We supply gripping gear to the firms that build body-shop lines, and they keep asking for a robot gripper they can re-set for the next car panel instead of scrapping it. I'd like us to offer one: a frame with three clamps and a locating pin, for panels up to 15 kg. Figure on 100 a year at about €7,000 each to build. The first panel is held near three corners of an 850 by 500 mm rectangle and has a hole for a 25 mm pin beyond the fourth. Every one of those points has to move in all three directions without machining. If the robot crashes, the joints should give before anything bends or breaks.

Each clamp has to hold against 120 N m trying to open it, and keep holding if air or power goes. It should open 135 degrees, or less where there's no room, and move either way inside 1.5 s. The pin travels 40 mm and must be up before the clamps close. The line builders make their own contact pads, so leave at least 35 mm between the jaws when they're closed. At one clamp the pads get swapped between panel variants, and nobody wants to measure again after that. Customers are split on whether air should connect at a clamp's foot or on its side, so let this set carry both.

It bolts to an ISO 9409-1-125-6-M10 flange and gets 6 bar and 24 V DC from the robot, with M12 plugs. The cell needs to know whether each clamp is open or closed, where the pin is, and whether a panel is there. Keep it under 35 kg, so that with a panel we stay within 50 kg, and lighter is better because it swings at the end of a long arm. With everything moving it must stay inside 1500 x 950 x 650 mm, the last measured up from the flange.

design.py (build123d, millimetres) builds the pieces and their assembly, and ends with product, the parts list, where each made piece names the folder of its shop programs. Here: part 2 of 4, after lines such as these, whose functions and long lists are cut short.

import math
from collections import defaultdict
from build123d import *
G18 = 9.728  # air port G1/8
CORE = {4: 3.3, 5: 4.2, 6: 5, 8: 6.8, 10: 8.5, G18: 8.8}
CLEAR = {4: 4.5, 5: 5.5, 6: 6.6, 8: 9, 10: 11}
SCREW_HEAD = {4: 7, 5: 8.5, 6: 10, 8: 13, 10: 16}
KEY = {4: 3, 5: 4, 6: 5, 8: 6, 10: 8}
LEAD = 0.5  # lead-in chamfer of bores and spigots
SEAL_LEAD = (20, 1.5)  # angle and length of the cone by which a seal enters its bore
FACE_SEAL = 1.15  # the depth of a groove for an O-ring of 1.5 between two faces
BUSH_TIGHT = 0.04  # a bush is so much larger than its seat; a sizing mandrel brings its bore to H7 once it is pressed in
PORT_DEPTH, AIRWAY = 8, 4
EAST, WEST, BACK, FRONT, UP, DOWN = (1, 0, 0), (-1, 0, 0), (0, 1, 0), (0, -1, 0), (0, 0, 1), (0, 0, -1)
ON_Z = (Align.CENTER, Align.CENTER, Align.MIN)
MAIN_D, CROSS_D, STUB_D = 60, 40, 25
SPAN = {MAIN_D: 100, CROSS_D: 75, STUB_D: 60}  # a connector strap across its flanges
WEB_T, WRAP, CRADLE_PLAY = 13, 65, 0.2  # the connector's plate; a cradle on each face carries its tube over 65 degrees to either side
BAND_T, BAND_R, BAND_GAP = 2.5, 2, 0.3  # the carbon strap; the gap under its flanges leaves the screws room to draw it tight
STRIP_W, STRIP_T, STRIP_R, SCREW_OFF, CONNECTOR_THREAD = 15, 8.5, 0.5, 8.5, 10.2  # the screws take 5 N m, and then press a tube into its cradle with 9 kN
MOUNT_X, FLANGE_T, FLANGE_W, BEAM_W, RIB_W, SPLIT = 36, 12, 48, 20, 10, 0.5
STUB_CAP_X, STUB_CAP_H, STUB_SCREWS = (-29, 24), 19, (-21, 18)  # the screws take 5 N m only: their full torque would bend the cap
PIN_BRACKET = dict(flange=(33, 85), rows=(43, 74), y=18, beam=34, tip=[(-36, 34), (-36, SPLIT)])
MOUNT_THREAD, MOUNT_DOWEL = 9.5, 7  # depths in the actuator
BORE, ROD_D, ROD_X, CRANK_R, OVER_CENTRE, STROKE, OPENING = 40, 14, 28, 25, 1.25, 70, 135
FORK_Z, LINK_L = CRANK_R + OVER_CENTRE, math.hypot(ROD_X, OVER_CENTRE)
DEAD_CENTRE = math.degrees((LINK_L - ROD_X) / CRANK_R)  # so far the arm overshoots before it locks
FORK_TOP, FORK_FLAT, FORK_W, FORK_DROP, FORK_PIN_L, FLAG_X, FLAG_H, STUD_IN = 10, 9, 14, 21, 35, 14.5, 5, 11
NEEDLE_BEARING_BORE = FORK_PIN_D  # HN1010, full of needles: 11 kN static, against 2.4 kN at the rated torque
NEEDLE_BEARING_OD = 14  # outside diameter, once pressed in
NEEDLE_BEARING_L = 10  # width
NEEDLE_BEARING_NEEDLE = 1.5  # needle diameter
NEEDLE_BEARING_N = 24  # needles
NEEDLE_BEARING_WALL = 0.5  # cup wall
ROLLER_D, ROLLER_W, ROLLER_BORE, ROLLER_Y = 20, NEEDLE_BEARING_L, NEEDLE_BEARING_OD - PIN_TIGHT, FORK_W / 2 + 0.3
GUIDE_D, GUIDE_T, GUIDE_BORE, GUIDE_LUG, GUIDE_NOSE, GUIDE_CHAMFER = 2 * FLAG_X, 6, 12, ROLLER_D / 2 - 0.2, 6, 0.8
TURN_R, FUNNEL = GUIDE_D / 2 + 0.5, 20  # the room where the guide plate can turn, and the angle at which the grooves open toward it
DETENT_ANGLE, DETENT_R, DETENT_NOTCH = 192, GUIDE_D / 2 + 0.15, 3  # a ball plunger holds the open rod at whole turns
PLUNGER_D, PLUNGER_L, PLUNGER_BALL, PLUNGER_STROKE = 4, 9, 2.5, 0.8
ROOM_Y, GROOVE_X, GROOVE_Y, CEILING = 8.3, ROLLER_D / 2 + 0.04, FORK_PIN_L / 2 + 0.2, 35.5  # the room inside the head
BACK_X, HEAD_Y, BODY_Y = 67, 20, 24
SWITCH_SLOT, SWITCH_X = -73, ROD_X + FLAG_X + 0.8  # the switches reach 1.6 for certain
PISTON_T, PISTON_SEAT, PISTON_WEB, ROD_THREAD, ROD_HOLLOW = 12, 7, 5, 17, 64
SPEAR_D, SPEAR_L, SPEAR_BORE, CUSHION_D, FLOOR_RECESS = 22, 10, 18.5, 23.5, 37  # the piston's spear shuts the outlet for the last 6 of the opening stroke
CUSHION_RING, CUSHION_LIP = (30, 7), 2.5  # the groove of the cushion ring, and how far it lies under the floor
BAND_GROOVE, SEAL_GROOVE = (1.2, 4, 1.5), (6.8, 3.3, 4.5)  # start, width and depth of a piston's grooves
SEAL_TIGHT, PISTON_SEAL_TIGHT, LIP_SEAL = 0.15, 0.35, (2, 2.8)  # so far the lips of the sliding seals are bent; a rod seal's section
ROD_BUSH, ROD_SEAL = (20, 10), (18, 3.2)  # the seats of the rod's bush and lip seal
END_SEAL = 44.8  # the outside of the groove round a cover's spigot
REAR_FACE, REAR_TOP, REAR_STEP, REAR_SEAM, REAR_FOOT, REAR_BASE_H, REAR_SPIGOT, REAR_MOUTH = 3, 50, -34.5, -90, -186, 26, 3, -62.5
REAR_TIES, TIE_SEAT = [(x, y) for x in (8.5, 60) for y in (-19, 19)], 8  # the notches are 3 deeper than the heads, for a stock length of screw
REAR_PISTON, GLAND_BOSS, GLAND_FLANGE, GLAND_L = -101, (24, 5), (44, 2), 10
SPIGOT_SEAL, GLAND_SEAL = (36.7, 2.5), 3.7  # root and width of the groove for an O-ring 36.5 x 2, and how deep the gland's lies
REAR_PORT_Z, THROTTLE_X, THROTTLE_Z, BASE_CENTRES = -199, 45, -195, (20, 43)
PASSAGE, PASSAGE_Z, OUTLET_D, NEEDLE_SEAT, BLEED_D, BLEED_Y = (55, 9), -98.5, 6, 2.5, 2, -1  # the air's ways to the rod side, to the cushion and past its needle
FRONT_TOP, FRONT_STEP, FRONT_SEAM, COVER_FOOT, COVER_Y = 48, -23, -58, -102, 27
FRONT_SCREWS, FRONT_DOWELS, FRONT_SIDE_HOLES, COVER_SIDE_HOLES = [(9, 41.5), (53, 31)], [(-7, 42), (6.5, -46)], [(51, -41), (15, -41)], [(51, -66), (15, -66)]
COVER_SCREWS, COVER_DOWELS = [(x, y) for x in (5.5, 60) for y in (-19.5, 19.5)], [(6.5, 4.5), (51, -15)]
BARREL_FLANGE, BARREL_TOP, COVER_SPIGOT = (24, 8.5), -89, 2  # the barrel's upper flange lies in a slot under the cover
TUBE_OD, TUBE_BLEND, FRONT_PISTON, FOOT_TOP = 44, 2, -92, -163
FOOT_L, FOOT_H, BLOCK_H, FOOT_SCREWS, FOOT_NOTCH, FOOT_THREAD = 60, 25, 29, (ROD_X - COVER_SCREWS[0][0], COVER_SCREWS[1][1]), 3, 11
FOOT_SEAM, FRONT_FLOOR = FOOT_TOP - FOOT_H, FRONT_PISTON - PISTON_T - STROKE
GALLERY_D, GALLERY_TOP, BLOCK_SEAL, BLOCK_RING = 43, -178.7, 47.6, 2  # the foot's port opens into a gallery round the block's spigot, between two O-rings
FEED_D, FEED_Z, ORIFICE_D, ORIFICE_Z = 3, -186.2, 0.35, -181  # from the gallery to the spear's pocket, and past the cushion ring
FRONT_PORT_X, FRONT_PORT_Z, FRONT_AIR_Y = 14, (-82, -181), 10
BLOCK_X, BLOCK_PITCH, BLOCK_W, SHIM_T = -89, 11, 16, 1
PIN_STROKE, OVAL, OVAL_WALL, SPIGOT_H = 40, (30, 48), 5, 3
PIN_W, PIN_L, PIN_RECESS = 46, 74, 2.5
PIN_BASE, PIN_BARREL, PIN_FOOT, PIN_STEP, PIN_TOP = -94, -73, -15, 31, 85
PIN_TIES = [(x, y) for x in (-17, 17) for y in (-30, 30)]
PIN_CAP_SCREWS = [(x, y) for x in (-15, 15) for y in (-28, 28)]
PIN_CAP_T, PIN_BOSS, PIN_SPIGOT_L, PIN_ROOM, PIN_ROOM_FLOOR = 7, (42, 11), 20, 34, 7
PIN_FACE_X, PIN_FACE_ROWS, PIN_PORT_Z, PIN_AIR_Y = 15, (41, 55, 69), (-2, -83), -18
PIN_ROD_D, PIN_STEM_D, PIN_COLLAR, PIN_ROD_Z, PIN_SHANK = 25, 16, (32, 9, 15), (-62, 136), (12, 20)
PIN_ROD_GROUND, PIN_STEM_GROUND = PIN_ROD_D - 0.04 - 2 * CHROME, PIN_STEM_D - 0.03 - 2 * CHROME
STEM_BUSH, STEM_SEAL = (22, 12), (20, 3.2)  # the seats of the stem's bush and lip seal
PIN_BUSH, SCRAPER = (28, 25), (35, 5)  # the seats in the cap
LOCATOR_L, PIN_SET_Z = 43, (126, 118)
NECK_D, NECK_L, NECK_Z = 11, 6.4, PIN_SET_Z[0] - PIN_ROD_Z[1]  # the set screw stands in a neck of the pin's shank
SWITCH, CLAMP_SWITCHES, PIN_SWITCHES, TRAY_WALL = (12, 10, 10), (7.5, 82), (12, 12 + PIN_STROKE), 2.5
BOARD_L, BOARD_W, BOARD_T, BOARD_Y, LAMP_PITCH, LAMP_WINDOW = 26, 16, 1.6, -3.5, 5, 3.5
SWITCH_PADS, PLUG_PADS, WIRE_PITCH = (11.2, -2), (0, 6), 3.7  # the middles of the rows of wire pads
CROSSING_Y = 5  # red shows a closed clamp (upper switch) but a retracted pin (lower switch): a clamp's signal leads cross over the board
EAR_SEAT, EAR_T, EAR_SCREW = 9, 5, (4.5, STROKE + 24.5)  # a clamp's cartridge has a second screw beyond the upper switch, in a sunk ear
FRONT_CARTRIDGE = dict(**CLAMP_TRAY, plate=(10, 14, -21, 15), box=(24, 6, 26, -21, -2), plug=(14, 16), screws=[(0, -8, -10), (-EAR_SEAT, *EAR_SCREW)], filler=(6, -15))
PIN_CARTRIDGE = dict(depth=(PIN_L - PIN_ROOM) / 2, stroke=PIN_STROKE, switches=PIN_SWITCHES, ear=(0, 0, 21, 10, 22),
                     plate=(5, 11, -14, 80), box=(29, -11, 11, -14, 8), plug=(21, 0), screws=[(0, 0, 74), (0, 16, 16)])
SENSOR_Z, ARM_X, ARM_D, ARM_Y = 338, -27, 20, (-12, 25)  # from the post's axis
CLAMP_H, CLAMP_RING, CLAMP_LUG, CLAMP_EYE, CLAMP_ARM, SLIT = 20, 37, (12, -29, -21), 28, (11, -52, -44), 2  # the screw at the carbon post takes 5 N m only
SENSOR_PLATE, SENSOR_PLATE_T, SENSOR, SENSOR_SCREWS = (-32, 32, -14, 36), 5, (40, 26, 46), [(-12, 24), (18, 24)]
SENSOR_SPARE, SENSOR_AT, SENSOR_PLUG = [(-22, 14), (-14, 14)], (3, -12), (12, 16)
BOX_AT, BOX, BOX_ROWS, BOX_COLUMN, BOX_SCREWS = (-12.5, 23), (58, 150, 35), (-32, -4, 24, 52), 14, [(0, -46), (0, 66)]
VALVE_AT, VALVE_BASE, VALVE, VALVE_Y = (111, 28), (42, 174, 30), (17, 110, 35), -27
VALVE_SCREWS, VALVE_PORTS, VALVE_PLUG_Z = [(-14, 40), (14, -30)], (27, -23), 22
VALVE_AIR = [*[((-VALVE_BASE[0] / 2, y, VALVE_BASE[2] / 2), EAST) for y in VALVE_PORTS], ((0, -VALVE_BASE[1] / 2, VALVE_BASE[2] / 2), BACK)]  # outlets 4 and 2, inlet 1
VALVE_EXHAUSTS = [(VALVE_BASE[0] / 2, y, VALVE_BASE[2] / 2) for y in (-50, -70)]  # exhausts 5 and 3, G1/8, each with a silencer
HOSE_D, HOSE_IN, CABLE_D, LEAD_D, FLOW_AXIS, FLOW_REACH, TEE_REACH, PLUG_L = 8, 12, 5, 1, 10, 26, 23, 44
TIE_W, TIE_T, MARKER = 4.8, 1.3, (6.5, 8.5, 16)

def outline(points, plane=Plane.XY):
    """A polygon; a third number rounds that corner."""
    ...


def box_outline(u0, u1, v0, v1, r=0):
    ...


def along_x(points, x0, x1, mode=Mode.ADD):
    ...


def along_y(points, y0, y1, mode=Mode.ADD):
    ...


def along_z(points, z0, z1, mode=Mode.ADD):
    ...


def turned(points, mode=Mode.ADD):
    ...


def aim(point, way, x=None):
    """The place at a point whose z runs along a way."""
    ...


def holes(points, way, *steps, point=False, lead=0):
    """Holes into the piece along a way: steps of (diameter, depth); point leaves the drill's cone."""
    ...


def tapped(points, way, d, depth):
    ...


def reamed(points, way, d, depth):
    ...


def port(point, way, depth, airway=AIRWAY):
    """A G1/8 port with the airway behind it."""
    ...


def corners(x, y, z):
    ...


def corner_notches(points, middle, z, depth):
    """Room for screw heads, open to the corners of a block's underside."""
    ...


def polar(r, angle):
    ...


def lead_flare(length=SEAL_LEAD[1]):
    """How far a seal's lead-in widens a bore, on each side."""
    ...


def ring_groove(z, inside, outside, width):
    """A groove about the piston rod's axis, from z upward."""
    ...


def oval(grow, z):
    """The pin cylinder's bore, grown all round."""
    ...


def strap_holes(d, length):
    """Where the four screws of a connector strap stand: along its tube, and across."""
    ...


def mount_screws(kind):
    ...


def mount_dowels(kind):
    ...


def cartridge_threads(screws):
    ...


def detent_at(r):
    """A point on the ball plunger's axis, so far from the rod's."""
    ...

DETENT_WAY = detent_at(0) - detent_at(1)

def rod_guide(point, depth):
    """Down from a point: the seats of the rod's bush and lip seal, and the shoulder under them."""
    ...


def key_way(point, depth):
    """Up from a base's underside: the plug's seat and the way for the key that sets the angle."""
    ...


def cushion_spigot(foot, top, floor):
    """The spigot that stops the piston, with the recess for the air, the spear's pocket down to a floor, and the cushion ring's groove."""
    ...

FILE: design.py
def make_front_cover():
    roof, slot = BARREL_TOP - COVER_SPIGOT, BARREL_FLANGE[0] + 0.3
    with BuildPart() as cover:
        along_z(box_outline(0, BACK_X, -COVER_Y, COVER_Y), COVER_FOOT, FRONT_SEAM)
        chamfer(cover.faces().sort_by(Axis.Z)[-1].edges().filter_by(Axis.X), COVER_Y - BODY_Y)
        along_x(box_outline(-slot, slot, COVER_FOOT, BARREL_TOP), 0, BACK_X, Mode.SUBTRACT)
        with Locations((ROD_X, 0, roof)):
            Cylinder(BORE / 2 - 0.04, COVER_SPIGOT, align=ON_Z)
        ring_groove(BARREL_TOP, BORE - 0.08, END_SEAL, FACE_SEAL)
        holes([(ROD_X, 0, FRONT_SEAM)], DOWN, (2 * TURN_R, FRONT_SEAM - SWITCH_SLOT))  # here the guide plate can turn
        along_z(box_outline(ROD_X, BACK_X, -ROOM_Y, ROOM_Y), SWITCH_SLOT, FRONT_SEAM, Mode.SUBTRACT)
        holes([detent_at(ROD_X + 2)], DETENT_WAY, (PLUNGER_D, ROD_X + 2 - GUIDE_NOSE))
        rod_guide((ROD_X, 0, SWITCH_SLOT), SWITCH_SLOT - roof)
        holes([(x, y, FRONT_SEAM) for x, y in COVER_SCREWS], DOWN, (CLEAR[4], FRONT_SEAM - BARREL_TOP))
        reamed([(x, y, FRONT_SEAM) for x, y in COVER_DOWELS], DOWN, 4, 6)
        port((FRONT_PORT_X, COVER_Y, FRONT_PORT_Z[0]), FRONT, COVER_Y - FRONT_AIR_Y + 1)
        holes([(FRONT_PORT_X, FRONT_AIR_Y, roof)], UP, (3.3, FRONT_PORT_Z[0] - roof + 1), point=True)
        cartridge_threads(FRONT_CARTRIDGE["screws"][:1])
        for side in (-1, 1):
            holes([(x, side * COVER_Y, z) for x, z in COVER_SIDE_HOLES], (0, -side, 0), (6, 4), point=True, lead=LEAD)
    return cover.part


def foot_section():
    return box_outline(ROD_X - FOOT_L / 2, ROD_X + FOOT_L / 2, -COVER_Y, COVER_Y)


def foot_screws(z):
    return [(ROD_X + x, y, z) for x, y, _ in corners(*FOOT_SCREWS, 0)]


def make_round_barrel():
    """Flange, tube and foot in one piece, so that the foot stands square to the head."""
    (half, thick), r, gallery, seat = BARREL_FLANGE, BORE / 2, GALLERY_D / 2, FOOT_SEAM + FACE_SEAL
    tube = [(0, BARREL_TOP), (TUBE_OD / 2, BARREL_TOP), (TUBE_OD / 2, FOOT_TOP, TUBE_BLEND), (COVER_Y - 2, FOOT_TOP), (COVER_Y - 2, FOOT_SEAM), (0, FOOT_SEAM)]
    bore = [(0, BARREL_TOP), (r + LEAD, BARREL_TOP), (r, BARREL_TOP - LEAD), (r, GALLERY_TOP), (gallery, GALLERY_TOP - (gallery - r) / lead_flare(1)),
            (gallery, seat), (BLOCK_SEAL / 2, seat), (BLOCK_SEAL / 2, FOOT_SEAM), (0, FOOT_SEAM)]
    with BuildPart() as barrel:
        along_z(foot_section(), FOOT_SEAM, FOOT_TOP)
        chamfer(barrel.faces().sort_by(Axis.Z)[-1].edges().filter_by(Axis.X), 1.5)
        along_z(box_outline(0, BACK_X, -half, half), BARREL_TOP - thick, BARREL_TOP)
        for profile, mode in ((tube, Mode.ADD), (bore, Mode.SUBTRACT)):
            revolve(outline(profile, Plane.XZ.shift_origin((ROD_X, 0, 0))), Axis((ROD_X, 0, 0), UP), mode=mode)
        holes([(x, y, BARREL_TOP) for x, y in COVER_SCREWS], DOWN, (CLEAR[4], thick))
        tapped(foot_screws(FOOT_SEAM), UP, 5, FOOT_THREAD)
        holes(foot_screws(FOOT_SEAM)[:2], UP, (CORE[5], FOOT_H))  # the key for two cover screws goes through these
        tapped([(FRONT_PORT_X, COVER_Y, FRONT_PORT_Z[1])], FRONT, G18, PORT_DEPTH - 1)
        holes([(FRONT_PORT_X, COVER_Y, FRONT_PORT_Z[1] - 1.5)], FRONT, (AIRWAY, COVER_Y - FRONT_AIR_Y))  # it opens into the gallery, where no seal touches its edge
    return barrel.part


def make_cushion_block():
    bottom, (root, width) = FOOT_SEAM - BLOCK_H, SPIGOT_SEAL
    with BuildPart() as block:
        along_z(foot_section(), bottom, FOOT_SEAM)
        chamfer(block.faces().sort_by(Axis.Z)[-1].edges(), 0.9)
        cushion_spigot(FOOT_SEAM, FRONT_FLOOR, FOOT_SEAM)
        ring_groove(FRONT_FLOOR - BLOCK_RING - width, root, BORE, width)
        holes([(ROD_X, -BORE / 2, FEED_Z)], BACK, (FEED_D, BORE))
        holes([(ROD_X - BORE / 2, 0, ORIFICE_Z)], EAST, (4, (BORE - CUSHION_D) / 2 - 2))
        key_way((ROD_X, 0, bottom), BLOCK_H)
        corner_notches([p[:2] for p in foot_screws(0)], ROD_X, bottom, FOOT_NOTCH)
        holes(foot_screws(bottom), UP, (CLEAR[5], BLOCK_H))
    return block.part


# ================================================================ pin cylinder
def oval_seat(z, way):
    """A cover's spigot in the flat barrel, and the groove of its O-ring."""
    extrude(oval(-0.05, z), SPIGOT_H, dir=way)
    extrude(oval(2.8, z) - oval(0.6, z), -FACE_SEAL, dir=way, mode=Mode.SUBTRACT)


def make_pin_housing():
    x, y = PIN_W / 2, PIN_L / 2
    face = PIN_RECESS - y
    with BuildPart() as housing:
        along_x([(-y, PIN_FOOT), (y, PIN_FOOT), (y, PIN_TOP), (face, PIN_TOP), (face, PIN_STEP), (2 - y, PIN_STEP), (-y, PIN_STEP - 2)], -x, x)
        for z0, z1 in zip(PIN_FACE_ROWS, PIN_FACE_ROWS[1:]):
            along_x(box_outline(-y, face + 0.5, (z0 + z1) / 2 - 2.5, (z0 + z1) / 2 + 2.5), -x, x, Mode.SUBTRACT)
        oval_seat(PIN_FOOT, DOWN)
        holes([(0, 0, PIN_TOP)], DOWN, (PIN_ROOM, PIN_SPIGOT_L + 2), (PIN_ROOM - 0.5, PIN_TOP - PIN_ROOM_FLOOR), lead=LEAD)
        holes([(0, 0, PIN_ROOM_FLOOR)], DOWN, STEM_BUSH, (STEM_SEAL[0], STEM_BUSH[1] + STEM_SEAL[1]), (PIN_STEM_D + 0.5, 30))
        along_y(box_outline(-ROOM_Y, ROOM_Y, -4, PIN_STROKE + 24, 4.2), 14, y, Mode.SUBTRACT)
        tapped([(-v, y, z) for _, v, z in PIN_CARTRIDGE["screws"]], FRONT, 4, 8.5)
        tapped([(u, v, PIN_FOOT) for u, v in PIN_TIES], UP, 5, 19)
        tapped([(u, v, PIN_TOP) for u, v in PIN_CAP_SCREWS], DOWN, 4, 8.5)
        tapped([(-x, v, z) for v, z in mount_screws(PIN_BRACKET)], EAST, 6, MOUNT_THREAD)
        reamed([(-x, v, z) for v, z in mount_dowels(PIN_BRACKET)], EAST, 6, MOUNT_DOWEL)
        for u in (-PIN_FACE_X, PIN_FACE_X):  # a second mounting face
            holes([(u, face, z) for z in PIN_FACE_ROWS[::2]], BACK, (6, 6), (CORE[6], 8), point=True, lead=1)
            holes([(u, face, PIN_FACE_ROWS[1])], BACK, (6, 6), (5.8, 6.6), point=True, lead=1)
        port((0, -y, PIN_PORT_Z[0]), BACK, y + PIN_AIR_Y + 1)
        holes([(0, PIN_AIR_Y, PIN_FOOT - SPIGOT_H)], UP, (8, 1), (AIRWAY, PIN_PORT_Z[0] - PIN_FOOT + SPIGOT_H + 1), point=True)
    return housing.part


def make_pin_cap():
    boss, high = PIN_BOSS
    with BuildPart() as cap:  # stands on the housing at z = 0
        along_z(box_outline(-PIN_W / 2, PIN_W / 2 + 2, -PIN_L / 2 - 1, PIN_L / 2, 1), 0, PIN_CAP_T)
        turned([(0, -PIN_SPIGOT_L), (PIN_ROOM / 2 - 0.52, -PIN_SPIGOT_L), (PIN_ROOM / 2 - 0.02, LEAD - PIN_SPIGOT_L), (PIN_ROOM / 2 - 0.02, 1), (boss / 2, 1),
                (boss / 2, PIN_CAP_T + high - 1), (boss / 2 - 1, PIN_CAP_T + high), (0, PIN_CAP_T + high)])
        holes([(0, 0, PIN_CAP_T + high)], DOWN, SCRAPER, lead=LEAD)
        holes([(0, 0, PIN_CAP_T + high - SCRAPER[1])], DOWN, PIN_BUSH, (PIN_ROD_D + 1, 40), lead=LEAD)
        holes([(x, y, PIN_CAP_T) for x, y in PIN_CAP_SCREWS], DOWN, (7.5, 4.2), (CLEAR[4], PIN_CAP_T))
    return cap.part


def make_flat_barrel():
    with BuildPart() as barrel:
        extrude(oval(OVAL_WALL, 0) - oval(0, 0), PIN_FOOT - PIN_BARREL, dir=UP)
        for z, way in ((0, 1), (PIN_FOOT - PIN_BARREL, -1)):
            extrude(oval(lead_flare(), z), way * SEAL_LEAD[1], taper=SEAL_LEAD[0], mode=Mode.SUBTRACT)
    return barrel.part


def make_pin_base():
    top = PIN_BARREL + SPIGOT_H
    with BuildPart() as base:
        along_z(box_outline(-PIN_W / 2, PIN_W / 2, -PIN_L / 2, PIN_L / 2), PIN_BASE, PIN_BARREL)
        oval_seat(PIN_BARREL, UP)
        extrude(oval(-6.5, top), 9, dir=DOWN, mode=Mode.SUBTRACT)
        holes([(x, y, PIN_BASE) for x, y in PIN_TIES], UP, (9, 5.5), (CLEAR[5], PIN_BARREL - PIN_BASE))
        port((0, -PIN_L / 2, PIN_PORT_Z[1]), BACK, PIN_L / 2 - 11)
        holes([(0, -12, top)], DOWN, (AIRWAY, top - PIN_PORT_Z[1] + 1), point=True)
    return base.part


def make_flat_piston():
    with BuildPart() as piston:
        extrude(oval(-0.15, 0), PISTON_T, dir=UP)
        for z, width, depth in (BAND_GROOVE, SEAL_GROOVE):
            extrude(oval(0, z) - oval(-depth, z), width, dir=UP, mode=Mode.SUBTRACT)
        holes([(0, 0, PISTON_T)], DOWN, (PIN_STEM_D, 4), (11.8, 5.15), (8.2, PISTON_T), lead=LEAD)
    return piston.part


def make_pin_rod():
    (low, top), (collar, z0, z1), r, stem = PIN_ROD_Z, PIN_COLLAR, PIN_ROD_GROUND / 2, PIN_STEM_GROUND / 2
    with BuildPart() as rod:  # the collar is the flag that the switches see
        turned([(0, low), (stem - lead_flare(), low), (stem, low + SEAL_LEAD[1]), (stem, z0), (collar / 2, z0), (collar / 2, z1), (r, z1), (r, top - 1), (r - 0.4, top), (0, top)])
        tapped([(0, 0, low)], UP, 8, 15)
        holes([(0, 0, top)], DOWN, (PIN_SHANK[0], PIN_SHANK[1] + 2), (PIN_SHANK[0] - 0.2, 80), point=True, lead=LEAD)
        holes([(0, -r, PIN_SET_Z[0])], BACK, (6, r))
        holes([(0, -r, PIN_SET_Z[1])], BACK, (5, r))
        holes([(-r, 0, z) for z in PIN_SET_Z], EAST, (5, r))
    return rod.part


def make_locating_pin():
    r, shank, length = PIN_ROD_D / 2, PIN_SHANK[0] / 2 - 0.015, PIN_SHANK[1]
    low, high = NECK_Z - NECK_L / 2, NECK_Z + NECK_L / 2
    with BuildPart() as pin:  # its collar stands on the rod at z = 0
        turned([(0, -length), (shank - LEAD, -length), (shank, LEAD - length), (shank, low), (NECK_D / 2, low), (NECK_D / 2, high), (shank, high),
                (shank, 0, LEAD), (r + 0.5, 0), (r + 0.5, 2), (r, 2), (r, LOCATOR_L - 16), (r - 2.5, LOCATOR_L, 2.5), (0, LOCATOR_L)])
    return pin.part


# ================================================================ switch cartridges and part sensor
def board_at(kind):
    """The middle of the board's underside in its cartridge."""
    return -TRAY_WALL - 0.3 - BOARD_W / 2, BOARD_Y, sum(kind["switches"]) / 2


def make_cartridge(kind):
    (thick, half, z0, z1), (reach, y0, y1, low, high) = kind["plate"], kind["box"]
    side, top, depth = ROOM_Y - 0.25, kind["stroke"] + 20 - 0.3, kind["depth"]
    (x, _, middle), (seat, *ear) = board_at(kind), kind["ear"]
    with BuildPart() as carrier:
        along_x(box_outline(-side, side, 0.3, top), -depth, 0)  # the tray in the housing's slot
        along_x(box_outline(TRAY_WALL - side, side, 2.3, top - 1.4), -depth, -TRAY_WALL, Mode.SUBTRACT)
        for z in (middle - 9, middle + 9):
            along_x(box_outline(-side, BOARD_Y, z - 1.5, z + 1.5), x - BOARD_W / 2, -TRAY_WALL)
        for z in kind["switches"]:  # a stop behind each switch sets its face flush with the tray's rim
            along_x(box_outline(-side, BOARD_Y, z - 4, z + 4), SWITCH[0] - depth, -TRAY_WALL)
        along_x(box_outline(-half, half, z0, z1, 2), 0, thick)
        along_x(box_outline(*ear, 2), seat, seat + EAR_T)
        if seat:
            along_x(box_outline(-side, side, ear[2], top), seat, 0)
        along_y([(0, low), (reach, low), (reach, high, 5), (0, high)], y0, y1)
        along_x(box_outline(y0 + 2.5, y1 - 2.5, low + 4, high - 2.5), 0, reach - 2.5, Mode.SUBTRACT)
        along_x(box_outline(-3, max(3, y0 + 6), min(high - 8, 2), 10), 0, thick - 2, Mode.SUBTRACT)  # the wires' way
        along_x(box_outline(-3, 3, 3, 10), -TRAY_WALL, 0, Mode.SUBTRACT)
        holes([(*kind["plug"], low)], UP, (9.2, 4))
        for u, v, z in kind["screws"]:
            holes([(u + thick, v, z)], WEST, *[(8, thick - EAR_T)] * (thick > EAR_T), (CLEAR[4], thick))
        if "filler" in kind:  # a screw shuts the hole through which the potting is poured
            u, z = kind["filler"]
            along_y(box_outline(u - 3, u + 3, low, z + 3), y1 - 6, y1)
            holes([(u, y1, z)], FRONT, (1.7, 6))
        holes([(-TRAY_WALL, BOARD_Y + BOARD_T + 1, middle + k * LAMP_PITCH) for k in (-1, 0, 1)], EAST, (LAMP_WINDOW, TRAY_WALL + thick * (middle < z1)))  # windows of the side-looking lamps
    return carrier.part


def make_switch_board():
    with BuildPart() as board:
        Box(BOARD_L, BOARD_W, BOARD_T, align=ON_Z)
    return board.part


def make_cross_clamp():
    (lug, lug_end, lug_screw), (arm, arm_end, arm_screw), z = CLAMP_LUG, CLAMP_ARM, CLAMP_H / 2
    with BuildPart() as clamp:
        with BuildSketch(Plane.XY.offset(-z)) as plan:
            Circle(CLAMP_RING / 2)
            add(outline(box_outline(-lug, lug, lug_end, 0)))
            add(outline([(0, -arm), (0, arm), (arm_end, arm, 8), (arm_end, -arm, 8)]))
            fillet([v for v in plan.vertices() if abs(math.hypot(v.X, v.Y) - CLAMP_RING / 2) < 0.01 and (v.X > 0 or v.Y > 0)], 5)
        extrude(amount=CLAMP_H)
        along_z([(-lug, -arm), (-lug - 9, -arm), (-lug - 9, -arm - 9), (-lug, -arm - 9)], -z, z)
        along_z([(-lug, -arm, 4.5), (-lug - 10, -arm), (-lug - 10, lug_end), (-lug, lug_end)], -z, z, Mode.SUBTRACT)
        with BuildSketch(Plane.XZ) as eye:
            with Locations((ARM_X, 0)):
                Circle(CLAMP_EYE / 2)
                Rectangle(CLAMP_EYE + 2, CLAMP_H)
            fillet([v for v in eye.vertices() if abs(v.X - ARM_X) < CLAMP_EYE / 2 and abs(v.Y) > z - 0.01], 4.5)
        extrude(amount=arm, both=True)
        holes([(0, 0, CLAMP_H)], DOWN, (STUB_D, 2 * CLAMP_H))
        holes([(ARM_X, -arm, 0)], BACK, (ARM_D, 2 * arm))
        along_z(box_outline(-SLIT / 2, SLIT / 2, lug_end, 0), -z, z, Mode.SUBTRACT)
        along_y(box_outline(arm_end, ARM_X, -SLIT / 2, SLIT / 2), -arm, arm, Mode.SUBTRACT)
        holes([(lug, lug_screw, 0)], WEST, (CLEAR[6], lug), (6, 2 * lug))
        holes([(arm_screw, 0, -z)], UP, (CLEAR[5], z), (5, CLAMP_H))
    return clamp.part


def make_sensor_arm():
    r, length = ARM_D / 2 - 0.015, ARM_Y[1] - ARM_Y[0]
    with BuildPart() as arm:
        turned([(0, 0), (r - LEAD, 0), (r, LEAD), (r, length - LEAD), (r - LEAD, length), (0, length)])
        tapped([(0, 0, length)], DOWN, 6, 13)
    return arm.part


def make_sensor_plate():
    with BuildPart() as plate:  # about the arm's axis
        along_z(box_outline(*SENSOR_PLATE, 1.5), 0, SENSOR_PLATE_T)
        holes([(0, 0, 0)], UP, (CLEAR[6], SENSOR_PLATE_T), lead=3.5)
        holes([(x, y, 0) for x, y in SENSOR_SCREWS], UP, (4, SENSOR_PLATE_T))
        holes([(x, y, 0) for x, y in SENSOR_SPARE], UP, (5, SENSOR_PLATE_T))
    return plate.part


# ================================================================ bought parts
def hex_socket(top, across, depth):
    with BuildSketch(Plane.XY.offset(top)) as key:
        RegularPolygon(across / 2, 6, major_radius=False)
    extrude(key.sketch, -depth, mode=Mode.SUBTRACT)


def shank(d, length):
    return [(0, -length), (d / 2 - 0.5, -length), (d / 2, 0.5 - length)]


def make_socket_screw(d, length):
    r = SCREW_HEAD[d] / 2
    with BuildPart() as screw:
        turned([*shank(d, length), (d / 2, 0), (r, 0), (r, 0.9 * d), (r - 0.1 * d, d), (0, d)])
        hex_socket(d, KEY[d], 0.55 * d)
    return screw.part


def make_button_screw(d, length):
    r, high = 0.875 * d, 0.55 * d
    with BuildPart() as screw:
        with BuildSketch(Plane.XZ):
            with BuildLine():
                Polyline((0.42 * d, high), (0, high), *shank(d, length), (d / 2, 0), (r, 0), (r, 0.15 * high))
                RadiusArc((r, 0.15 * high), (0.42 * d, high), -r)
            make_face()
        revolve(axis=Axis.Z)
        hex_socket(high, {6: 4, 10: 6}[d], 0.63 * high)
    return screw.part

def make_countersunk_screw(d, length):
    with BuildPart() as screw:
        turned([*shank(d, length), (d / 2, -0.62 * d), (1.12 * d, 0), (0, 0)])
        hex_socket(0, 4, 2.2)
    return screw.part


def make_set_screw(d, length, key=0):
    with BuildPart() as screw:
        turned([*shank(d, length), (d / 2, 0), (0, 0)])
        if key:
            hex_socket(0, key, min(0.65 * d, length / 2))
    return screw.part


def make_dowel(d, length):
    with BuildPart() as pin:
        Cylinder(d / 2, length, align=ON_Z)
        chamfer(pin.edges().filter_by(GeomType.CIRCLE), d / 10)
    return pin.part


def make_ring(bore, outside, length):
    with BuildPart() as ring:
        Cylinder(outside / 2, length, align=ON_Z)
        Cylinder(bore / 2, length, align=ON_Z, mode=Mode.SUBTRACT)
    return ring.part


def make_bush(bore, seat, length):
    return make_ring(bore, seat + BUSH_TIGHT, length)


def make_o_ring(bore, cord):
    with BuildPart() as ring:
        Torus((bore + cord) / 2, cord / 2)
    return ring.part


def make_oval_ring(grow, cord):
    """An O-ring that lies round the flat bore's outline, grown by so much."""
    with BuildPart() as ring:
        with BuildSketch(Plane.XZ), Locations((OVAL[0] / 2 + grow, 0)):
            Circle(cord / 2)
        sweep(path=oval(grow, 0).wire())
    return ring.part


def piston_seal_section(r):
    """For a bore of that radius: a narrow waist that springs, and two low lips with a grease groove between them."""
    root, lip, half = r - SEAL_GROOVE[2], r + PISTON_SEAL_TIGHT, SEAL_GROOVE[1] / 2 - 0.15
    flank = [(root, half), (root + 1.3, half), (root + 1.9, 0.6), (r - 1.9, 0.6), (r - 1.3, half), (r - 0.1, half), (lip, 1.2), (lip, 0.4), (r - 0.1, 0.15)]
    return flank + [(u, -v) for u, v in reversed(flank)]


def make_piston_seal():
    with BuildPart() as seal:
        turned(piston_seal_section(BORE / 2))
    return seal.part


def make_flat_piston_seal():
    with BuildPart() as seal:
        sweep(outline(piston_seal_section(OVAL[0] / 2), Plane.XZ), path=oval(0, 0).wire())
    return seal.part


def make_flat_guide_band():
    with BuildPart() as band:
        extrude(oval(-0.02, 0) - oval(-BAND_GROOVE[2], 0), BAND_GROOVE[1] - 0.1, dir=UP)
    return band.part


def make_lip_seal(d):
    """Its back lies on z = 0, and its lips point down, toward the air."""
    r, (wide, high) = d / 2, LIP_SEAL
    with BuildPart() as seal:
        turned([(r + 0.15, 0), (r + wide, 0), (r + wide + SEAL_TIGHT, 0.5 - high), (r + wide - 0.5, -high), (r + wide / 2, -1.2), (r + 0.5, -high), (r - SEAL_TIGHT, 0.5 - high)])
    return seal.part


def make_cushion_ring():
    """It floats in its groove: the cushion presses its underside tight, and the supply lifts it and passes through the notches."""
    r, out, high = SPEAR_D / 2, CUSHION_RING[0] / 2 - 0.3, CUSHION_RING[1] - 0.4
    with BuildPart() as ring:
        turned([(r + 0.3, 0), (out, 0), (out, high), (r + 1.9, high), (r + 1.6, 2.5), (r + 0.7, 5.2), (r - SEAL_TIGHT, 4.6)])
        with Locations((0, 0, high)), PolarLocations(out, 6):
            Box(4, 3, 2.4, mode=Mode.SUBTRACT)
    return ring.part


def make_plunger_body():
    r = PLUNGER_BALL / 2
    with BuildPart() as body:  # its nose lies on z = 0
        Cylinder(PLUNGER_D / 2, PLUNGER_L, align=(Align.CENTER, Align.CENTER, Align.MAX))
        chamfer(body.edges().filter_by(GeomType.CIRCLE), 0.3)
        holes([(0, 0, 0)], DOWN, (2 * r - 0.03, 0.15), (2 * r + 0.1, 0.6 * PLUNGER_L))  # the rolled rim keeps the ball on its spring
        with Locations((0, 0, -PLUNGER_L)):
            Box(2 * PLUNGER_D, 0.6, 1.4, mode=Mode.SUBTRACT)
    return body.part


def make_plunger_ball():
    with BuildPart() as ball, Locations((0, 0, PLUNGER_STROKE - PLUNGER_BALL / 2)):
        Sphere(PLUNGER_BALL / 2)
    return ball.part


def make_needle_bearing_cup():
    with BuildPart() as cup:
        Cylinder(NEEDLE_BEARING_OD / 2, NEEDLE_BEARING_L)
        fillet(cup.edges().filter_by(GeomType.CIRCLE), 0.8 * NEEDLE_BEARING_WALL)  # drawn and rolled over
        Cylinder(NEEDLE_BEARING_OD / 2 - NEEDLE_BEARING_WALL, NEEDLE_BEARING_L - 2 * NEEDLE_BEARING_WALL, mode=Mode.SUBTRACT)
        Cylinder(NEEDLE_BEARING_BORE / 2 + 0.2 * NEEDLE_BEARING_NEEDLE, NEEDLE_BEARING_L, mode=Mode.SUBTRACT)  # the lips keep the needles in
    return Pos(0, 0, NEEDLE_BEARING_L / 2) * cup.part


def make_needle_bearing_needles():
    middle, room = (NEEDLE_BEARING_BORE + NEEDLE_BEARING_NEEDLE) / 2, NEEDLE_BEARING_L - 2 * NEEDLE_BEARING_WALL
    with BuildPart() as needles:
        Cylinder(middle + 0.1, room - 1)
        Cylinder(middle - 0.1, room, mode=Mode.SUBTRACT)
        with PolarLocations(middle, NEEDLE_BEARING_N):
            Cylinder(NEEDLE_BEARING_NEEDLE / 2 - 0.01, room - 0.6)
    return Pos(0, 0, NEEDLE_BEARING_L / 2) * needles.part


def make_scraper():
    with BuildPart() as scraper:
        turned([(14.5, 0), (17.2, 0), (17.54, 0.6), (17.54, 5), (15.5, 5), (15.5, 3.5), (13.2, 5), (PIN_ROD_D / 2, 5), (PIN_ROD_D / 2, 4.4), (14.5, 2)])
    return scraper.part


def make_screw_plug():
    with BuildPart() as plug:
        turned([*shank(G18, 6), (G18 / 2, 0), (7, 0), (7, 2.5), (6.5, 3), (0, 3)])
        hex_socket(3, 5, 5)
    return plug.part


def make_throttle_body():
    with BuildPart() as body:  # it stays tight on its seal
        turned([*shank(5, 8), (2.5, 0), (5.5, 0), (5.5, 2.5, 1.5), (0, 2.5)])
        hex_socket(2.5, 4, 2)
        holes([(0, 0, 2.5)], DOWN, (3, 11))
    return body.part


def make_throttle_needle():
    with BuildPart() as needle:  # its cone of 5 degrees stands 0.15 off the seat and leaves 0.1 mm2, for 18 mm/s; screwed home it shuts
        turned([(0, -20.5), (1.5 - 6 * math.tan(math.radians(5)), -20.5), (1.5, -14.5), (1.5, 0.3), (0, 0.3)])
        hex_socket(0.3, 1.5, 2)
    return needle.part


def make_pan_screw():
    with BuildPart() as screw:
        turned([(0, -6.5), (0.2, -6.5), (1.1, -4.7), (1.1, 0), (2.1, 0), (2.1, 1.1), (1.4, 1.8), (0, 1.8)])
        with Locations((0, 0, 1.8)):
            for turn in (0, 90):
                Box(2, 0.5, 2, rotation=(0, 0, turn), mode=Mode.SUBTRACT)
    return screw.part


def make_orifice():
    with BuildPart() as orifice:
        add(make_set_screw(4, 4, 2))
        holes([(0, 0, 0)], DOWN, (ORIFICE_D, 4))
    return orifice.part


def push_in_end(place, reach):
    """A push-in socket for the hose along a place's z."""
    sleeve = Solid.revolve(outline([(0, 0), (4.5, 0), (4.5, reach - 15), (6.25, reach - 14), (6.25, reach - 3), (5, reach - 3), (5, reach - 1.5), (6, reach - 1.5), (6, reach), (0, reach)], Plane.XZ).face(), 360, Axis.Z)
    with Locations(place):
        add(sleeve)


def make_banjo(needle):
    """A fitting G1/8 whose hose leaves along x: with the needle a flow control, without it an elbow."""
    with BuildPart() as banjo:
        turned([*shank(G18, 5.5), (G18 / 2, 0), (6.5, 0), (6.5, 2), (7.5, 2), (7.5, 18, 1), (0, 18)])
        with BuildSketch(Plane.XY.offset(18)):
            RegularPolygon(6.5, 6, major_radius=False)
        extrude(amount=7 if needle else 2)
        if needle:
            turned([(0, 24), (4.5, 24), (4.5, 27), (2.5, 27), (2.5, 30, 0.8), (0, 30)])
        push_in_end(aim((0, 0, FLOW_AXIS), EAST), FLOW_REACH)
        holes([(0, 0, -5.5)], UP, (5, FLOW_AXIS + 8))
        holes([(FLOW_REACH, 0, FLOW_AXIS)], WEST, (HOSE_D + 0.1, HOSE_IN), (5, FLOW_REACH))
    return banjo.part


def make_hose_tee():
    with BuildPart() as tee:
        for way in (EAST, WEST, BACK):
            push_in_end(aim((0, 0, 0), way), TEE_REACH)
        Sphere(5.5)
        for way in (EAST, WEST, BACK):
            holes([Vector(way) * TEE_REACH], -Vector(way), (HOSE_D + 0.1, HOSE_IN), (5, TEE_REACH + 2 * (way == BACK)))
    return tee.part


def make_panel_plug():
    with BuildPart() as plug:  # M12 x 1, A-coded
        with BuildSketch():
            RegularPolygon(7, 6, major_radius=False)
        extrude(amount=3)
        turned([(0, -4), (4.5, -4), (4.5, 1), (6, 1), (6, 15), (4.8, 15), (4.8, 7), (0, 7)])
    return plug.part


def make_cord_nut(male):
    with BuildPart() as nut:
        if male:
            turned([(4.8, -7), (6, -7), (6, 0), (7.5, 0), (7.5, 11), (7, 12), (4.5, 12), (4.5, 10), (5.5, 10), (5.5, 8), (0, 8), (0, 0), (4.8, 0)])
        else:
            turned([(6, 0), (7, 0), (7.5, 1), (7.5, 11), (7, 12), (4.5, 12), (4.5, 10), (5.5, 10), (5.5, 8), (6, 8)])
    return nut.part


def make_cord_sleeve():
    ribs = [p for z in (15, 19, 23) for p in ((7.25, z), (6.5, z + 0.5), (6.5, z + 1.5), (7.25, z + 2))]
    with BuildPart() as sleeve:
        turned([(0, 8), (5.5, 8), (5.5, 10), (4.5, 10), (4.5, 12), (7.25, 12), *ribs, (7.25, 29), (5, 33), (5.5, PLUG_L - 2), (4.5, PLUG_L), (0, PLUG_L)])
    return sleeve.part


def make_cable_marker():
    bore, outside, length = MARKER
    with BuildPart() as sleeve:
        Cylinder(outside / 2, length)
        Cylinder(bore / 2, length, mode=Mode.SUBTRACT)
    return sleeve.part


def make_port_cap():
    with BuildPart() as cap:
        with BuildSketch():
            RegularPolygon(7.5, 6, major_radius=False)
        extrude(amount=6)
        Cylinder(6, 7, align=(Align.CENTER, Align.CENTER, Align.MAX))
    return cap.part


def make_switch():
    with BuildPart() as switch:
        Box(*SWITCH)
        chamfer(switch.edges().filter_by(Axis.X), 0.6)
    return switch.part


def make_part_sensor():
    width, depth, high = SENSOR
    with BuildPart() as sensor:  # its back lies on y = 0, its plug points down
        along_z(box_outline(-width / 2, width / 2, 0, depth, 4), 0, high)
        with Locations((SENSOR_PLUG[0], SENSOR_PLUG[1], 0)):
            Cylinder(6, 8, align=(Align.CENTER, Align.CENTER, Align.MAX))
        holes([(x - SENSOR_AT[0], depth, z - SENSOR_AT[1]) for x, z in SENSOR_SCREWS], FRONT, (7.5, 5.5), (CLEAR[4], depth))
    return sensor.part


def make_sensor_face():
    with BuildPart() as face:
        turned([(0, 0), (12, 0), (12, 4, 1.5), (0, 4)])
    return face.part


BOX_PORTS = [(i * BOX_COLUMN, y, BOX[2] + 2) for i in (-1, 1) for y in BOX_ROWS]


def make_distributor():
    width, length, high = BOX
    with BuildPart() as box:
        along_z(box_outline(-width / 2, width / 2, -length / 2, length / 2, 5), 0, high)
        chamfer(box.faces().sort_by(Axis.Z)[-1].edges(), 2)
        with Locations(*BOX_PORTS):
            Cylinder(10, 2, align=(Align.CENTER, Align.CENTER, Align.MAX))
        with Locations(*[(i * BOX_COLUMN, -60, high) for i in (-1, 1)]):  # supply and bus from the robot
            Cylinder(8, 3, align=ON_Z)
            Cylinder(6, 11, align=ON_Z)
        holes([(i * BOX_COLUMN, -60, high + 11) for i in (-1, 1)], DOWN, (9.6, 8))
        holes(BOX_PORTS, DOWN, (12, 9))
        holes([(x, y, high) for x, y in BOX_SCREWS], DOWN, (7.5, 5), (CLEAR[4], high))
    return box.part


def make_valve_base():
    width, length, high = VALVE_BASE
    with BuildPart() as base:
        along_x([(-length / 2, 0), (length / 2, 0), (length / 2, high - 12), (length / 2 - 12, high), (-length / 2, high)], -width / 2, width / 2)
        holes([(x, y, high) for x, y in VALVE_SCREWS], DOWN, (7.5, 5), (CLEAR[4], high))
        holes([(-x, y, high) for x, y in VALVE_SCREWS] + [(x, y + 18, high) for x, y in VALVE_SCREWS], DOWN, (6.5, 2))
        for point, way in VALVE_AIR:
            holes([point], way, (G18, PORT_DEPTH), (5, width / 2))
        holes(VALVE_EXHAUSTS, WEST, (G18, PORT_DEPTH), (5, width / 3))
    return base.part


def make_valve():
    width, length, high = VALVE
    with BuildPart() as valve:
        Box(width, length, high, align=ON_Z)
        chamfer(valve.faces().sort_by(Axis.Z)[-1].edges(), 0.8)
        holes([(x, -10, high) for x in (-3.5, 3.5)], DOWN, (5, 2))
        holes([(x, 25, high) for x in (-3, 3)], DOWN, (2.5, 0.6))
        with Locations(aim((0, length / 2, VALVE_PLUG_Z), BACK)):
            Cylinder(6, 8, align=ON_Z)
    return valve.part


def make_silencer():
    with BuildPart() as silencer:  # the air leaves through the porous dome
        turned([*shank(G18, 5.5), (G18 / 2, 0), (5.5, 0), (5.5, 8, 2), (0, 8)])
        with BuildSketch():
            RegularPolygon(6.5, 6, major_radius=False)
        extrude(amount=4)
        holes([(0, 0, -5.5)], UP, (6, 12))
    return silencer.part


def make_valve_button():
    with BuildPart() as button:
        Cylinder(2.5, 3, align=ON_Z)
        with Locations((0, 0, 3)):
            Box(6, 0.8, 1.6, mode=Mode.SUBTRACT)
    return button.part


def belt(circles, grow):
    """The outline drawn tight round circles (x, y, radius), which are listed anticlockwise."""
    legs = []
    for (x0, y0, r0), (x1, y1, r1) in zip(circles, circles[1:] + circles[:1]):
        legs.append(math.degrees(math.atan2(y1 - y0, x1 - x0) - math.acos((r0 - r1) / math.hypot(x1 - x0, y1 - y0))))
    with BuildSketch() as sketch:
        with BuildLine():
            for k, (x, y, r) in enumerate(circles):
                CenterArc((x, y), r + grow, legs[k - 1], (legs[k] - legs[k - 1]) % 360)
                u, v, s = circles[(k + 1) % len(circles)]
                Line(Vector(x, y) + polar(r + grow, legs[k]), Vector(u, v) + polar(s + grow, legs[k]))
        make_face()
    return sketch.sketch


def make_cable_tie(r, bundles, head):
    """Round a tube along z and the bundles (angle, distance, radius) on it; its head stands at an angle."""
    circles = [(0, 0, r)] + [(*polar(far, angle), size) for angle, far, size in bundles]
    with BuildPart() as tie:
        extrude(belt(circles, TIE_T), TIE_W / 2, both=True)
        with Locations(Rot(0, 0, head) * Pos(r + 3.1, 0, 0)):
            Box(5.6, 8, 7.9)
        extrude(belt(circles, 0), TIE_W, both=True, mode=Mode.SUBTRACT)
    return tie.part


# ================================================================ putting it together
places, bodies = defaultdict(list), defaultdict(list)
order, joins, joints, loops, stops, followers, drives, tools, cables, flows = [], [], [], [], [], [], [], [], [], []


class Unit:
    """Pieces that are put together in one frame of their own, step by step."""

    def __init__(self, at=Location(), steps=None, body=None):
        self.at, self.steps, self.body = at, [] if steps is None else steps, body

    def within(self, at, body=None):
        return Unit(self.at * at, self.steps, body or self.body)

    def point(self, *p):
        return [round(v, 4) for v in (self.at * Pos(*p)).position]

    def way(self, w):
        return [round(v, 6) for v in (self.at * Pos(*w)).position - self.at.position]

    def lay(self, piece, spots):
        names = []
        for spot in spots if isinstance(spots, list) else [spots]:
            places[piece].append(self.at * spot)
            names.append(f"{piece}-{len(places[piece])}")
        if self.body:
            bodies[self.body] += names
        return names

    def step(self, names, way, travel=30):
        self.steps.append({"put": names, "in_place": way} if isinstance(way, str) else {"put": names, "from": self.way(way), "travel": travel})

    def put(self, piece, spots, way, travel=30):
        """Places copies, and notes the step: they come from a way, or are fitted in place."""
        names = self.lay(piece, spots)
        self.step(names, way, travel)
        return names if isinstance(spots, list) else names[0]

    def screws(self, piece, points, way, travel=30):
        return self.put(piece, [aim(p, way) for p in points], way, travel)

    def take(self, name, unit, way, travel):
        """Adds a unit that was built aside."""
        order.append({"group": name, "steps": unit.steps})
        self.step(["@" + name], way, travel)


def join(names, others, how):
    listed = lambda n: n if isinstance(n, list) else [n]
    joins.extend([a, b, how] for a in listed(names) for b in listed(others))


def fit_strap(unit, d, length, tube):
    """A strap, which is a saddle clip: four screws draw it down by two pressure strips, and it presses a tube along x into the connector's cradle."""
    seat = unit.within(Pos(0, 0, WEB_T / 2 + BAND_GAP))
    strap = seat.put(f"Strap {d}x{length}", Location(), UP, d + 5)
    seat.put(f"Pressure strip {length}", [Rot(0, 0, turn) * Pos(0, d / 2 + SCREW_OFF, BAND_T) for turn in (0, 180)], UP, 15)
    seat.screws("Connector screw", [(x, y, BAND_T + STRIP_T) for x, y in strap_holes(d, length)], UP, 24)
    join(strap, tube, "clamp")


def fit_connector(frame, at, upper, lower, first, held, second):
    """Clamps a plate on the tube that is there, and a second tube on the plate; first says whether the one that is there is the upper."""
    top = frame.within(at)
    under = top.within(Rot(0, 180, 90))
    sides = [(top, upper, SPAN[lower]), (under, lower, SPAN[upper])][::1 if first else -1]
    top.put(f"Connector plate {upper}x{lower}", Location(), DOWN if first else UP, 25)
    fit_strap(*sides[0], held)
    sides[1][0].step([second], UP, 45)
    fit_strap(*sides[1], second)


def fit_cord(unit, at, male):
    """A moulded M12 plug; gives the start of its cable."""
    cord = unit.within(at)
    cord.step(cord.lay("Cord plug nut" if male else "Cord socket nut", Location()) + cord.lay("Cord plug" if male else "Cord socket", Location()), UP, 12)
    return cord.point(0, 0, PLUG_L), cord.way(UP)


def fit_banjo(unit, piece, point, way, outlet):
    """A fitting in its port; gives the start of its hose."""
    at = aim(point, way, outlet)
    unit.put(piece, at, way, 12)
    return unit.within(at).point(FLOW_REACH, 0, FLOW_AXIS), unit.way(Vector(outlet).normalized())


def line(d, finish, *stations):
    """A cable or hose through stations: points, or (point, direction)."""
    points = [Vector(s[0] if len(s) == 2 else s) for s in stations]
    through = []
    for k, (station, p) in enumerate(zip(stations, points)):
        way = Vector(station[1]) if len(station) == 2 else (points[k + 1] - p).normalized() + (p - points[k - 1]).normalized()
        through.append(["frame", [round(v, 2) for v in p], [round(v, 3) for v in way.normalized()]])
    cables.append({"d": d, "finish": finish, "through": through})


def into(end):
    return end[0], [-v for v in end[1]]


def airways(hoses, rooms, pose):
    """From each hose's socket to the room that it fills, with the piston at half stroke."""
    for (mouth, out), room in zip(hoses, rooms):
        flows.append({"of": "air", "bar": 6, "in": [round(v, 2) for v in Vector(mouth) - Vector(out) * 3], "out": room, "open": pose, "bore": 2.5})


def fit_cartridge(unit, name, piece, kind, at):
    """Builds a switch cartridge and screws it into its slot; gives the place of its cord."""
    tray, side = Unit(unit.at * at), ROOM_Y - 0.25 - TRAY_WALL
    x, y, middle = board_at(kind)
    face, low = SWITCH[0] / 2 - kind["depth"], kind["box"][3]
    carrier = tray.put(piece, Location(), UP)
    switches = tray.put("Inductive switch", [Pos(face, SWITCH[1] / 2 - side, z) for z in kind["switches"]], BACK)
    board = tray.put("Switch board", aim((x, y, middle), BACK, DOWN), BACK)
    plug = tray.put("Panel plug", aim((*kind["plug"], low), DOWN), DOWN)
    join([*switches, board, plug], carrier, "glue")  # clear potting holds and seals them, and grips the leads; the resin is not drawn
    if "filler" in kind:
        tray.screws("Filler screw", [(kind["filler"][0], kind["box"][2], kind["filler"][1])], BACK, 10)
    wire = lambda colour, *stations: line(LEAD_D, colour + " plastic", *[(tray.point(*p), tray.way(w)) for p, w in stations])
    top, (u, v), high = y + BOARD_T, kind["plug"], kind["box"][4]
    for z, end in zip(kind["switches"], (-1, 1)):
        for k, colour in enumerate(("brown", "black", "blue"), -1):
            pad, row, over = x - SWITCH_PADS[1] + k * WIRE_PITCH, end, []
            if colour == "black" and "crossed" in kind:
                row, over = -end, [((pad + end * WIRE_PITCH / 2, CROSSING_Y, middle), (0, 0, -end))]
            wire(colour, ((face + 2 + 1.4 * k, 3, z - end * SWITCH[2] / 2), (0.3, -0.4, -end)), *over, ((pad, top, middle + row * SWITCH_PADS[0]), FRONT))
    way = [((-6, 5.5, 22), (0.3, 0, -1)), ((-4.6, 2, 12), DOWN), ((1.5, 1, 3), (0.3, 0, -1)), *[((1.5, 1, high - 2), DOWN)] * (high < -5), (((u + 1.5) / 2, v * 0.8, low + 12), (1, v / 20, -0.6))]
    for k, (colour, (i, j, _)) in enumerate(zip(("brown", "white", "blue", "black"), corners(LEAD_D / 2, LEAD_D / 2, 0))):
        wire(colour, ((x - PLUG_PADS[1], top, middle - PLUG_PADS[0] - (k - 1.5) * WIRE_PITCH), BACK), *[(Vector(p) + (i, j, 0), w) for p, w in way], ((u + 3 * i, v + 3 * j, low + 4), DOWN))
    slot = unit.within(at)
    slot.take(name + " cartridge", tray, EAST, kind["depth"] + 5)
    slot.screws("Cartridge screw", [(x + EAR_T, y, z) for x, y, z in kind["screws"]], EAST, 20)
    return slot.at * aim((u, v, low - 7), DOWN)


def fit_bracket(unit, piece, kind, housing):
    """Screws a bracket on an actuator; the unit's frame is the bracket's."""
    dowels = unit.put("Bracket dowel", [aim((MOUNT_X + MOUNT_DOWEL - 0.5, y, z), WEST) for y, z in mount_dowels(kind)], WEST, 12)
    for dowel, name in zip(dowels, housing):
        join(dowel, name, "press")
    bracket = unit.put(piece, Location(), WEST, 25)
    unit.screws("Bracket screw", [(MOUNT_X - FLANGE_T, y, z) for y, z in mount_screws(kind)], WEST, 24)
    return bracket


def fit_block(unit, holder, thick):
    """A contour block on its shim, on a tip of that thickness below z = 0."""
    dowels = unit.put("Block dowel", [Pos(x, 0, -10) for x in (-BLOCK_PITCH, BLOCK_PITCH)], UP, 12)
    join(dowels, holder, "press")
    unit.put("Shim", Location(), UP, 12)
    unit.put("Contour block", Pos(0, 0, SHIM_T), UP, 12)
    unit.screws("Block screw", [(0, 0, -thick)], DOWN, 32)


def fit_on_stub(frame, name, unit, at, bracket, stub):
    seat = frame.within(at)
    seat.take(name, unit, UP, 15)
    cap = seat.put("Stub cap", Location(), DOWN, 15)
    seat.screws("Stub cap screw", [(x, 0, 5.5 - STUB_CAP_H) for x in STUB_SCREWS], DOWN, 28)
    join([bracket, cap], stub, "clamp")


def fit_linkage(at, axis, front):
    """Rod, fork, link, rollers and crank shaft."""
    piston_top = FRONT_PISTON if front else REAR_PISTON
    still = Unit(at)
    column = still.within(Pos(ROD_X, 0, 0))
    moving, top = column.within(Location(), axis + " rod"), FORK_Z - FORK_DROP
    rod = moving.put("Front rod" if front else "Rear rod", Pos(0, 0, piston_top - PISTON_SEAT), UP, 45)
    join(moving.put("Guide plate", Pos(0, 0, top - GUIDE_T), UP, 10), rod, "press")
    stud = moving.put("Fork stud", Pos(0, 0, top + STUD_IN), UP, 72)
    fork = moving.put("Fork", Pos(0, 0, FORK_Z), UP, 15)
    join(stud, fork, "glue")  # thread lock
    link = still.within(Location(), axis + " link")
    link.put("Link", aim((ROD_X / 2, 0, (CRANK_R + FORK_Z) / 2), BACK, (ROD_X, 0, OVER_CENTRE)), UP, 20)
    join(moving.put("Fork pin", aim((0, -FORK_PIN_L / 2, FORK_Z), BACK), BACK, 38), fork, "press")
    for side, word in ((-1, "near"), (1, "far")):
        way, body = (0, side, 0), f"{axis} {word} roller"
        spot = aim((0, side * ROLLER_Y, FORK_Z), way)
        wheel = Unit(column.at, body=body)
        roller = wheel.put("Roller", spot, way)
        cup = wheel.lay("Needle cup", spot)
        wheel.step(cup + moving.lay("Needles", spot), way, 12)
        join(cup, roller, "press")
        column.take(body, wheel, way, 12)
        joints.append({"name": body, "type": "hinge", "on": moving.body, "moves": body, "at": column.point(0, side * 12, FORK_Z), "axis": column.way(BACK)})
    arm = still.within(Location(), axis + " arm")
    shaft = arm.put("Front crank shaft" if front else "Crank shaft", Location(), WEST, 20)
    join(arm.put("Crank pin", aim((0, -8, CRANK_R), BACK), BACK, 20), shaft, "press")
    joints.extend([
        {"name": axis + " piston", "type": "slide", "on": "frame", "moves": moving.body, "at": column.point(0, 0, piston_top), "axis": list(DOWN), "range": [0, STROKE]},
        {"name": axis + " link", "type": "hinge", "on": moving.body, "moves": link.body, "at": column.point(0, 0, FORK_Z), "axis": still.way(BACK)},
        {"name": axis + " arm", "type": "hinge", "on": "frame", "moves": arm.body, "at": still.point(0, 0, 0), "axis": still.way(BACK), "range": [-DEAD_CENTRE, OPENING + 0.1]}])
    loops.append({"between": [link.body, arm.body], "at": still.point(0, 0, CRANK_R), "axis": still.way(BACK)})
    return still, rod, fork


def fit_detent(unit, holder):
    at = aim(detent_at(DETENT_R), DETENT_WAY)
    body = unit.lay("Ball plunger", at)
    unit.step(body + unit.lay("Plunger ball", at), -DETENT_WAY, 16)
    join(body, holder, "glue")  # thread lock


def fit_rod_guide(unit, holder, top):
    """The rod's bush goes in after its seal, and keeps that in."""
    unit.put("Rod seal", Pos(ROD_X, 0, top - ROD_BUSH[1]), "opened")
    join(unit.put("Rod bush", Pos(ROD_X, 0, top - ROD_BUSH[1]), UP), holder, "press")


def fit_piston(clamp, axis, rod, top):
    """It enters its barrel from below, through the lead-in."""
    moving = clamp.within(Pos(ROD_X, 0, top - PISTON_T), axis + " rod")
    head = Unit(moving.at, body=moving.body)
    piston = head.put("Piston", Location(), UP)
    head.put("Piston seal", Pos(0, 0, SEAL_GROOVE[0] + SEAL_GROOVE[1] / 2), "opened")
    head.put("Guide band", Pos(0, 0, BAND_GROOVE[0] + 0.05), "opened")
    head.put("Rod seal in piston", Pos(0, 0, 9), "opened")
    moving.take(axis + " piston", head, DOWN, 100)
    moving.put("Bonded seal", Pos(0, 0, -1.5), DOWN, 90)
    join(moving.screws("Piston screw", [(0, 0, -1.5)], DOWN, 110), rod, "glue")  # strong thread lock, as a key in this screw turns the rod
    return piston


def fit_cushion_ring(unit, floor):
    unit.put("Cushion seal", Pos(ROD_X, 0, floor - CUSHION_LIP - CUSHION_RING[1]), "opened")


def fit_round_cylinder(clamp, axis, rod):
    """The front clamp's cover, barrel, piston and cushion block; gives the last three and the starts of the hoses."""
    top = Unit(clamp.at)
    cover = top.put("Front cover", Location(), UP)
    fit_rod_guide(top, cover, SWITCH_SLOT)
    join(top.put("Cover dowel", [Pos(x, y, FRONT_SEAM - 6) for x, y in COVER_DOWELS], UP, 10), cover, "press")
    fit_detent(top, cover)
    top.put("Barrel seal", Pos(ROD_X, 0, BARREL_TOP + FACE_SEAL / 2), "opened")
    clamp.take(axis + " cover", top, DOWN, 50)
    barrel = clamp.put("Round barrel", Location(), DOWN, 15)
    for x, y in COVER_SCREWS:
        screw = clamp.lay("Cover screw", aim((x, y, BARREL_TOP - BARREL_FLANGE[1]), DOWN))
        clamp.steps.append({"put": screw, "path": [clamp.way((0, 0, -56)), clamp.way((0, y, 0))]})
    piston = fit_piston(clamp, axis, rod, FRONT_PISTON)
    end, bottom = Unit(clamp.at), FOOT_SEAM - BLOCK_H
    block = end.put("Cushion block", Location(), UP)
    join(end.screws("Cushion orifice", [(ROD_X - BORE / 2 + 0.6, 0, ORIFICE_Z)], WEST, 10), block, "glue")  # thread sealant
    fit_cushion_ring(end, FRONT_FLOOR)
    end.put("Gland seal", Pos(ROD_X, 0, FRONT_FLOOR - BLOCK_RING - SPIGOT_SEAL[1] / 2), "opened")
    clamp.put("Block seal", Pos(ROD_X, 0, FOOT_SEAM + FACE_SEAL / 2), "opened")
    clamp.take(axis + " block", end, DOWN, 20)
    clamp.screws("Foot screw", foot_screws(bottom + FOOT_NOTCH), DOWN, 40)
    clamp.screws("Base plug", [(ROD_X, 0, bottom + 4)], DOWN, 12)
    return barrel, piston, block, [fit_banjo(clamp, "Flow control", (FRONT_PORT_X, COVER_Y, z), BACK, way) for z, way in zip(FRONT_PORT_Z, ((-1, 0, -1), WEST))]


def fit_square_cylinder(clamp, axis, rod):
    """A rear clamp's gland, barrel, piston and base; gives the last three and the starts of the hoses, the rod side first."""
    top = Unit(clamp.at)
    gland = top.put("Gland", Pos(ROD_X, 0, REAR_SEAM), UP)
    top.put("Gland seal", Pos(ROD_X, 0, REAR_SEAM - GLAND_SEAL - SPIGOT_SEAL[1] / 2), "opened")
    fit_rod_guide(top, gland, REAR_SEAM + GLAND_BOSS[1])
    clamp.take(axis + " gland", top, DOWN, 30)
    tube = Unit(clamp.at)
    barrel = tube.put("Rear barrel", Location(), UP)
    join(tube.screws("Passage plug", [(BACK_X - 0.3, PASSAGE[1], PASSAGE_Z)], EAST, 10), barrel, "glue")  # thread sealant
    tube.put("Passage seal", [Pos(*PASSAGE, z) for z in (REAR_SEAM - FACE_SEAL / 2, REAR_FOOT + FACE_SEAL / 2)], "opened")
    clamp.take(axis + " barrel", tube, DOWN, 25)
    piston = fit_piston(clamp, axis, rod, REAR_PISTON)
    end, bottom = Unit(clamp.at), REAR_FOOT - REAR_BASE_H
    base = end.put("Rear base", Location(), UP)
    fit_cushion_ring(end, REAR_FOOT + REAR_SPIGOT)
    end.put("Base seal", Pos(ROD_X, 0, REAR_FOOT - FACE_SEAL / 2), "opened")
    clamp.take(axis + " base", end, DOWN, 10)
    clamp.screws("Tie screw", [(x, y, bottom + TIE_SEAT) for x, y in REAR_TIES], DOWN, 140)
    clamp.screws("Base plug", [(ROD_X, 0, bottom + 4)], DOWN, 12)
    throttle = aim((THROTTLE_X, -BODY_Y, THROTTLE_Z), FRONT)
    clamp.step(clamp.lay("Cushion throttle", throttle) + clamp.lay("Cushion needle", throttle), FRONT, 25)
    rear = clamp.way(BACK)[1]
    hoses = [fit_banjo(clamp, "Flow control", (BACK_X, y * rear, REAR_PORT_Z), EAST, way) for y, way in ((-PASSAGE[1], UP), (PASSAGE[1], (0, 0.8 * rear, 0.6)))]
    return barrel, piston, base, hoses[::-int(rear)]
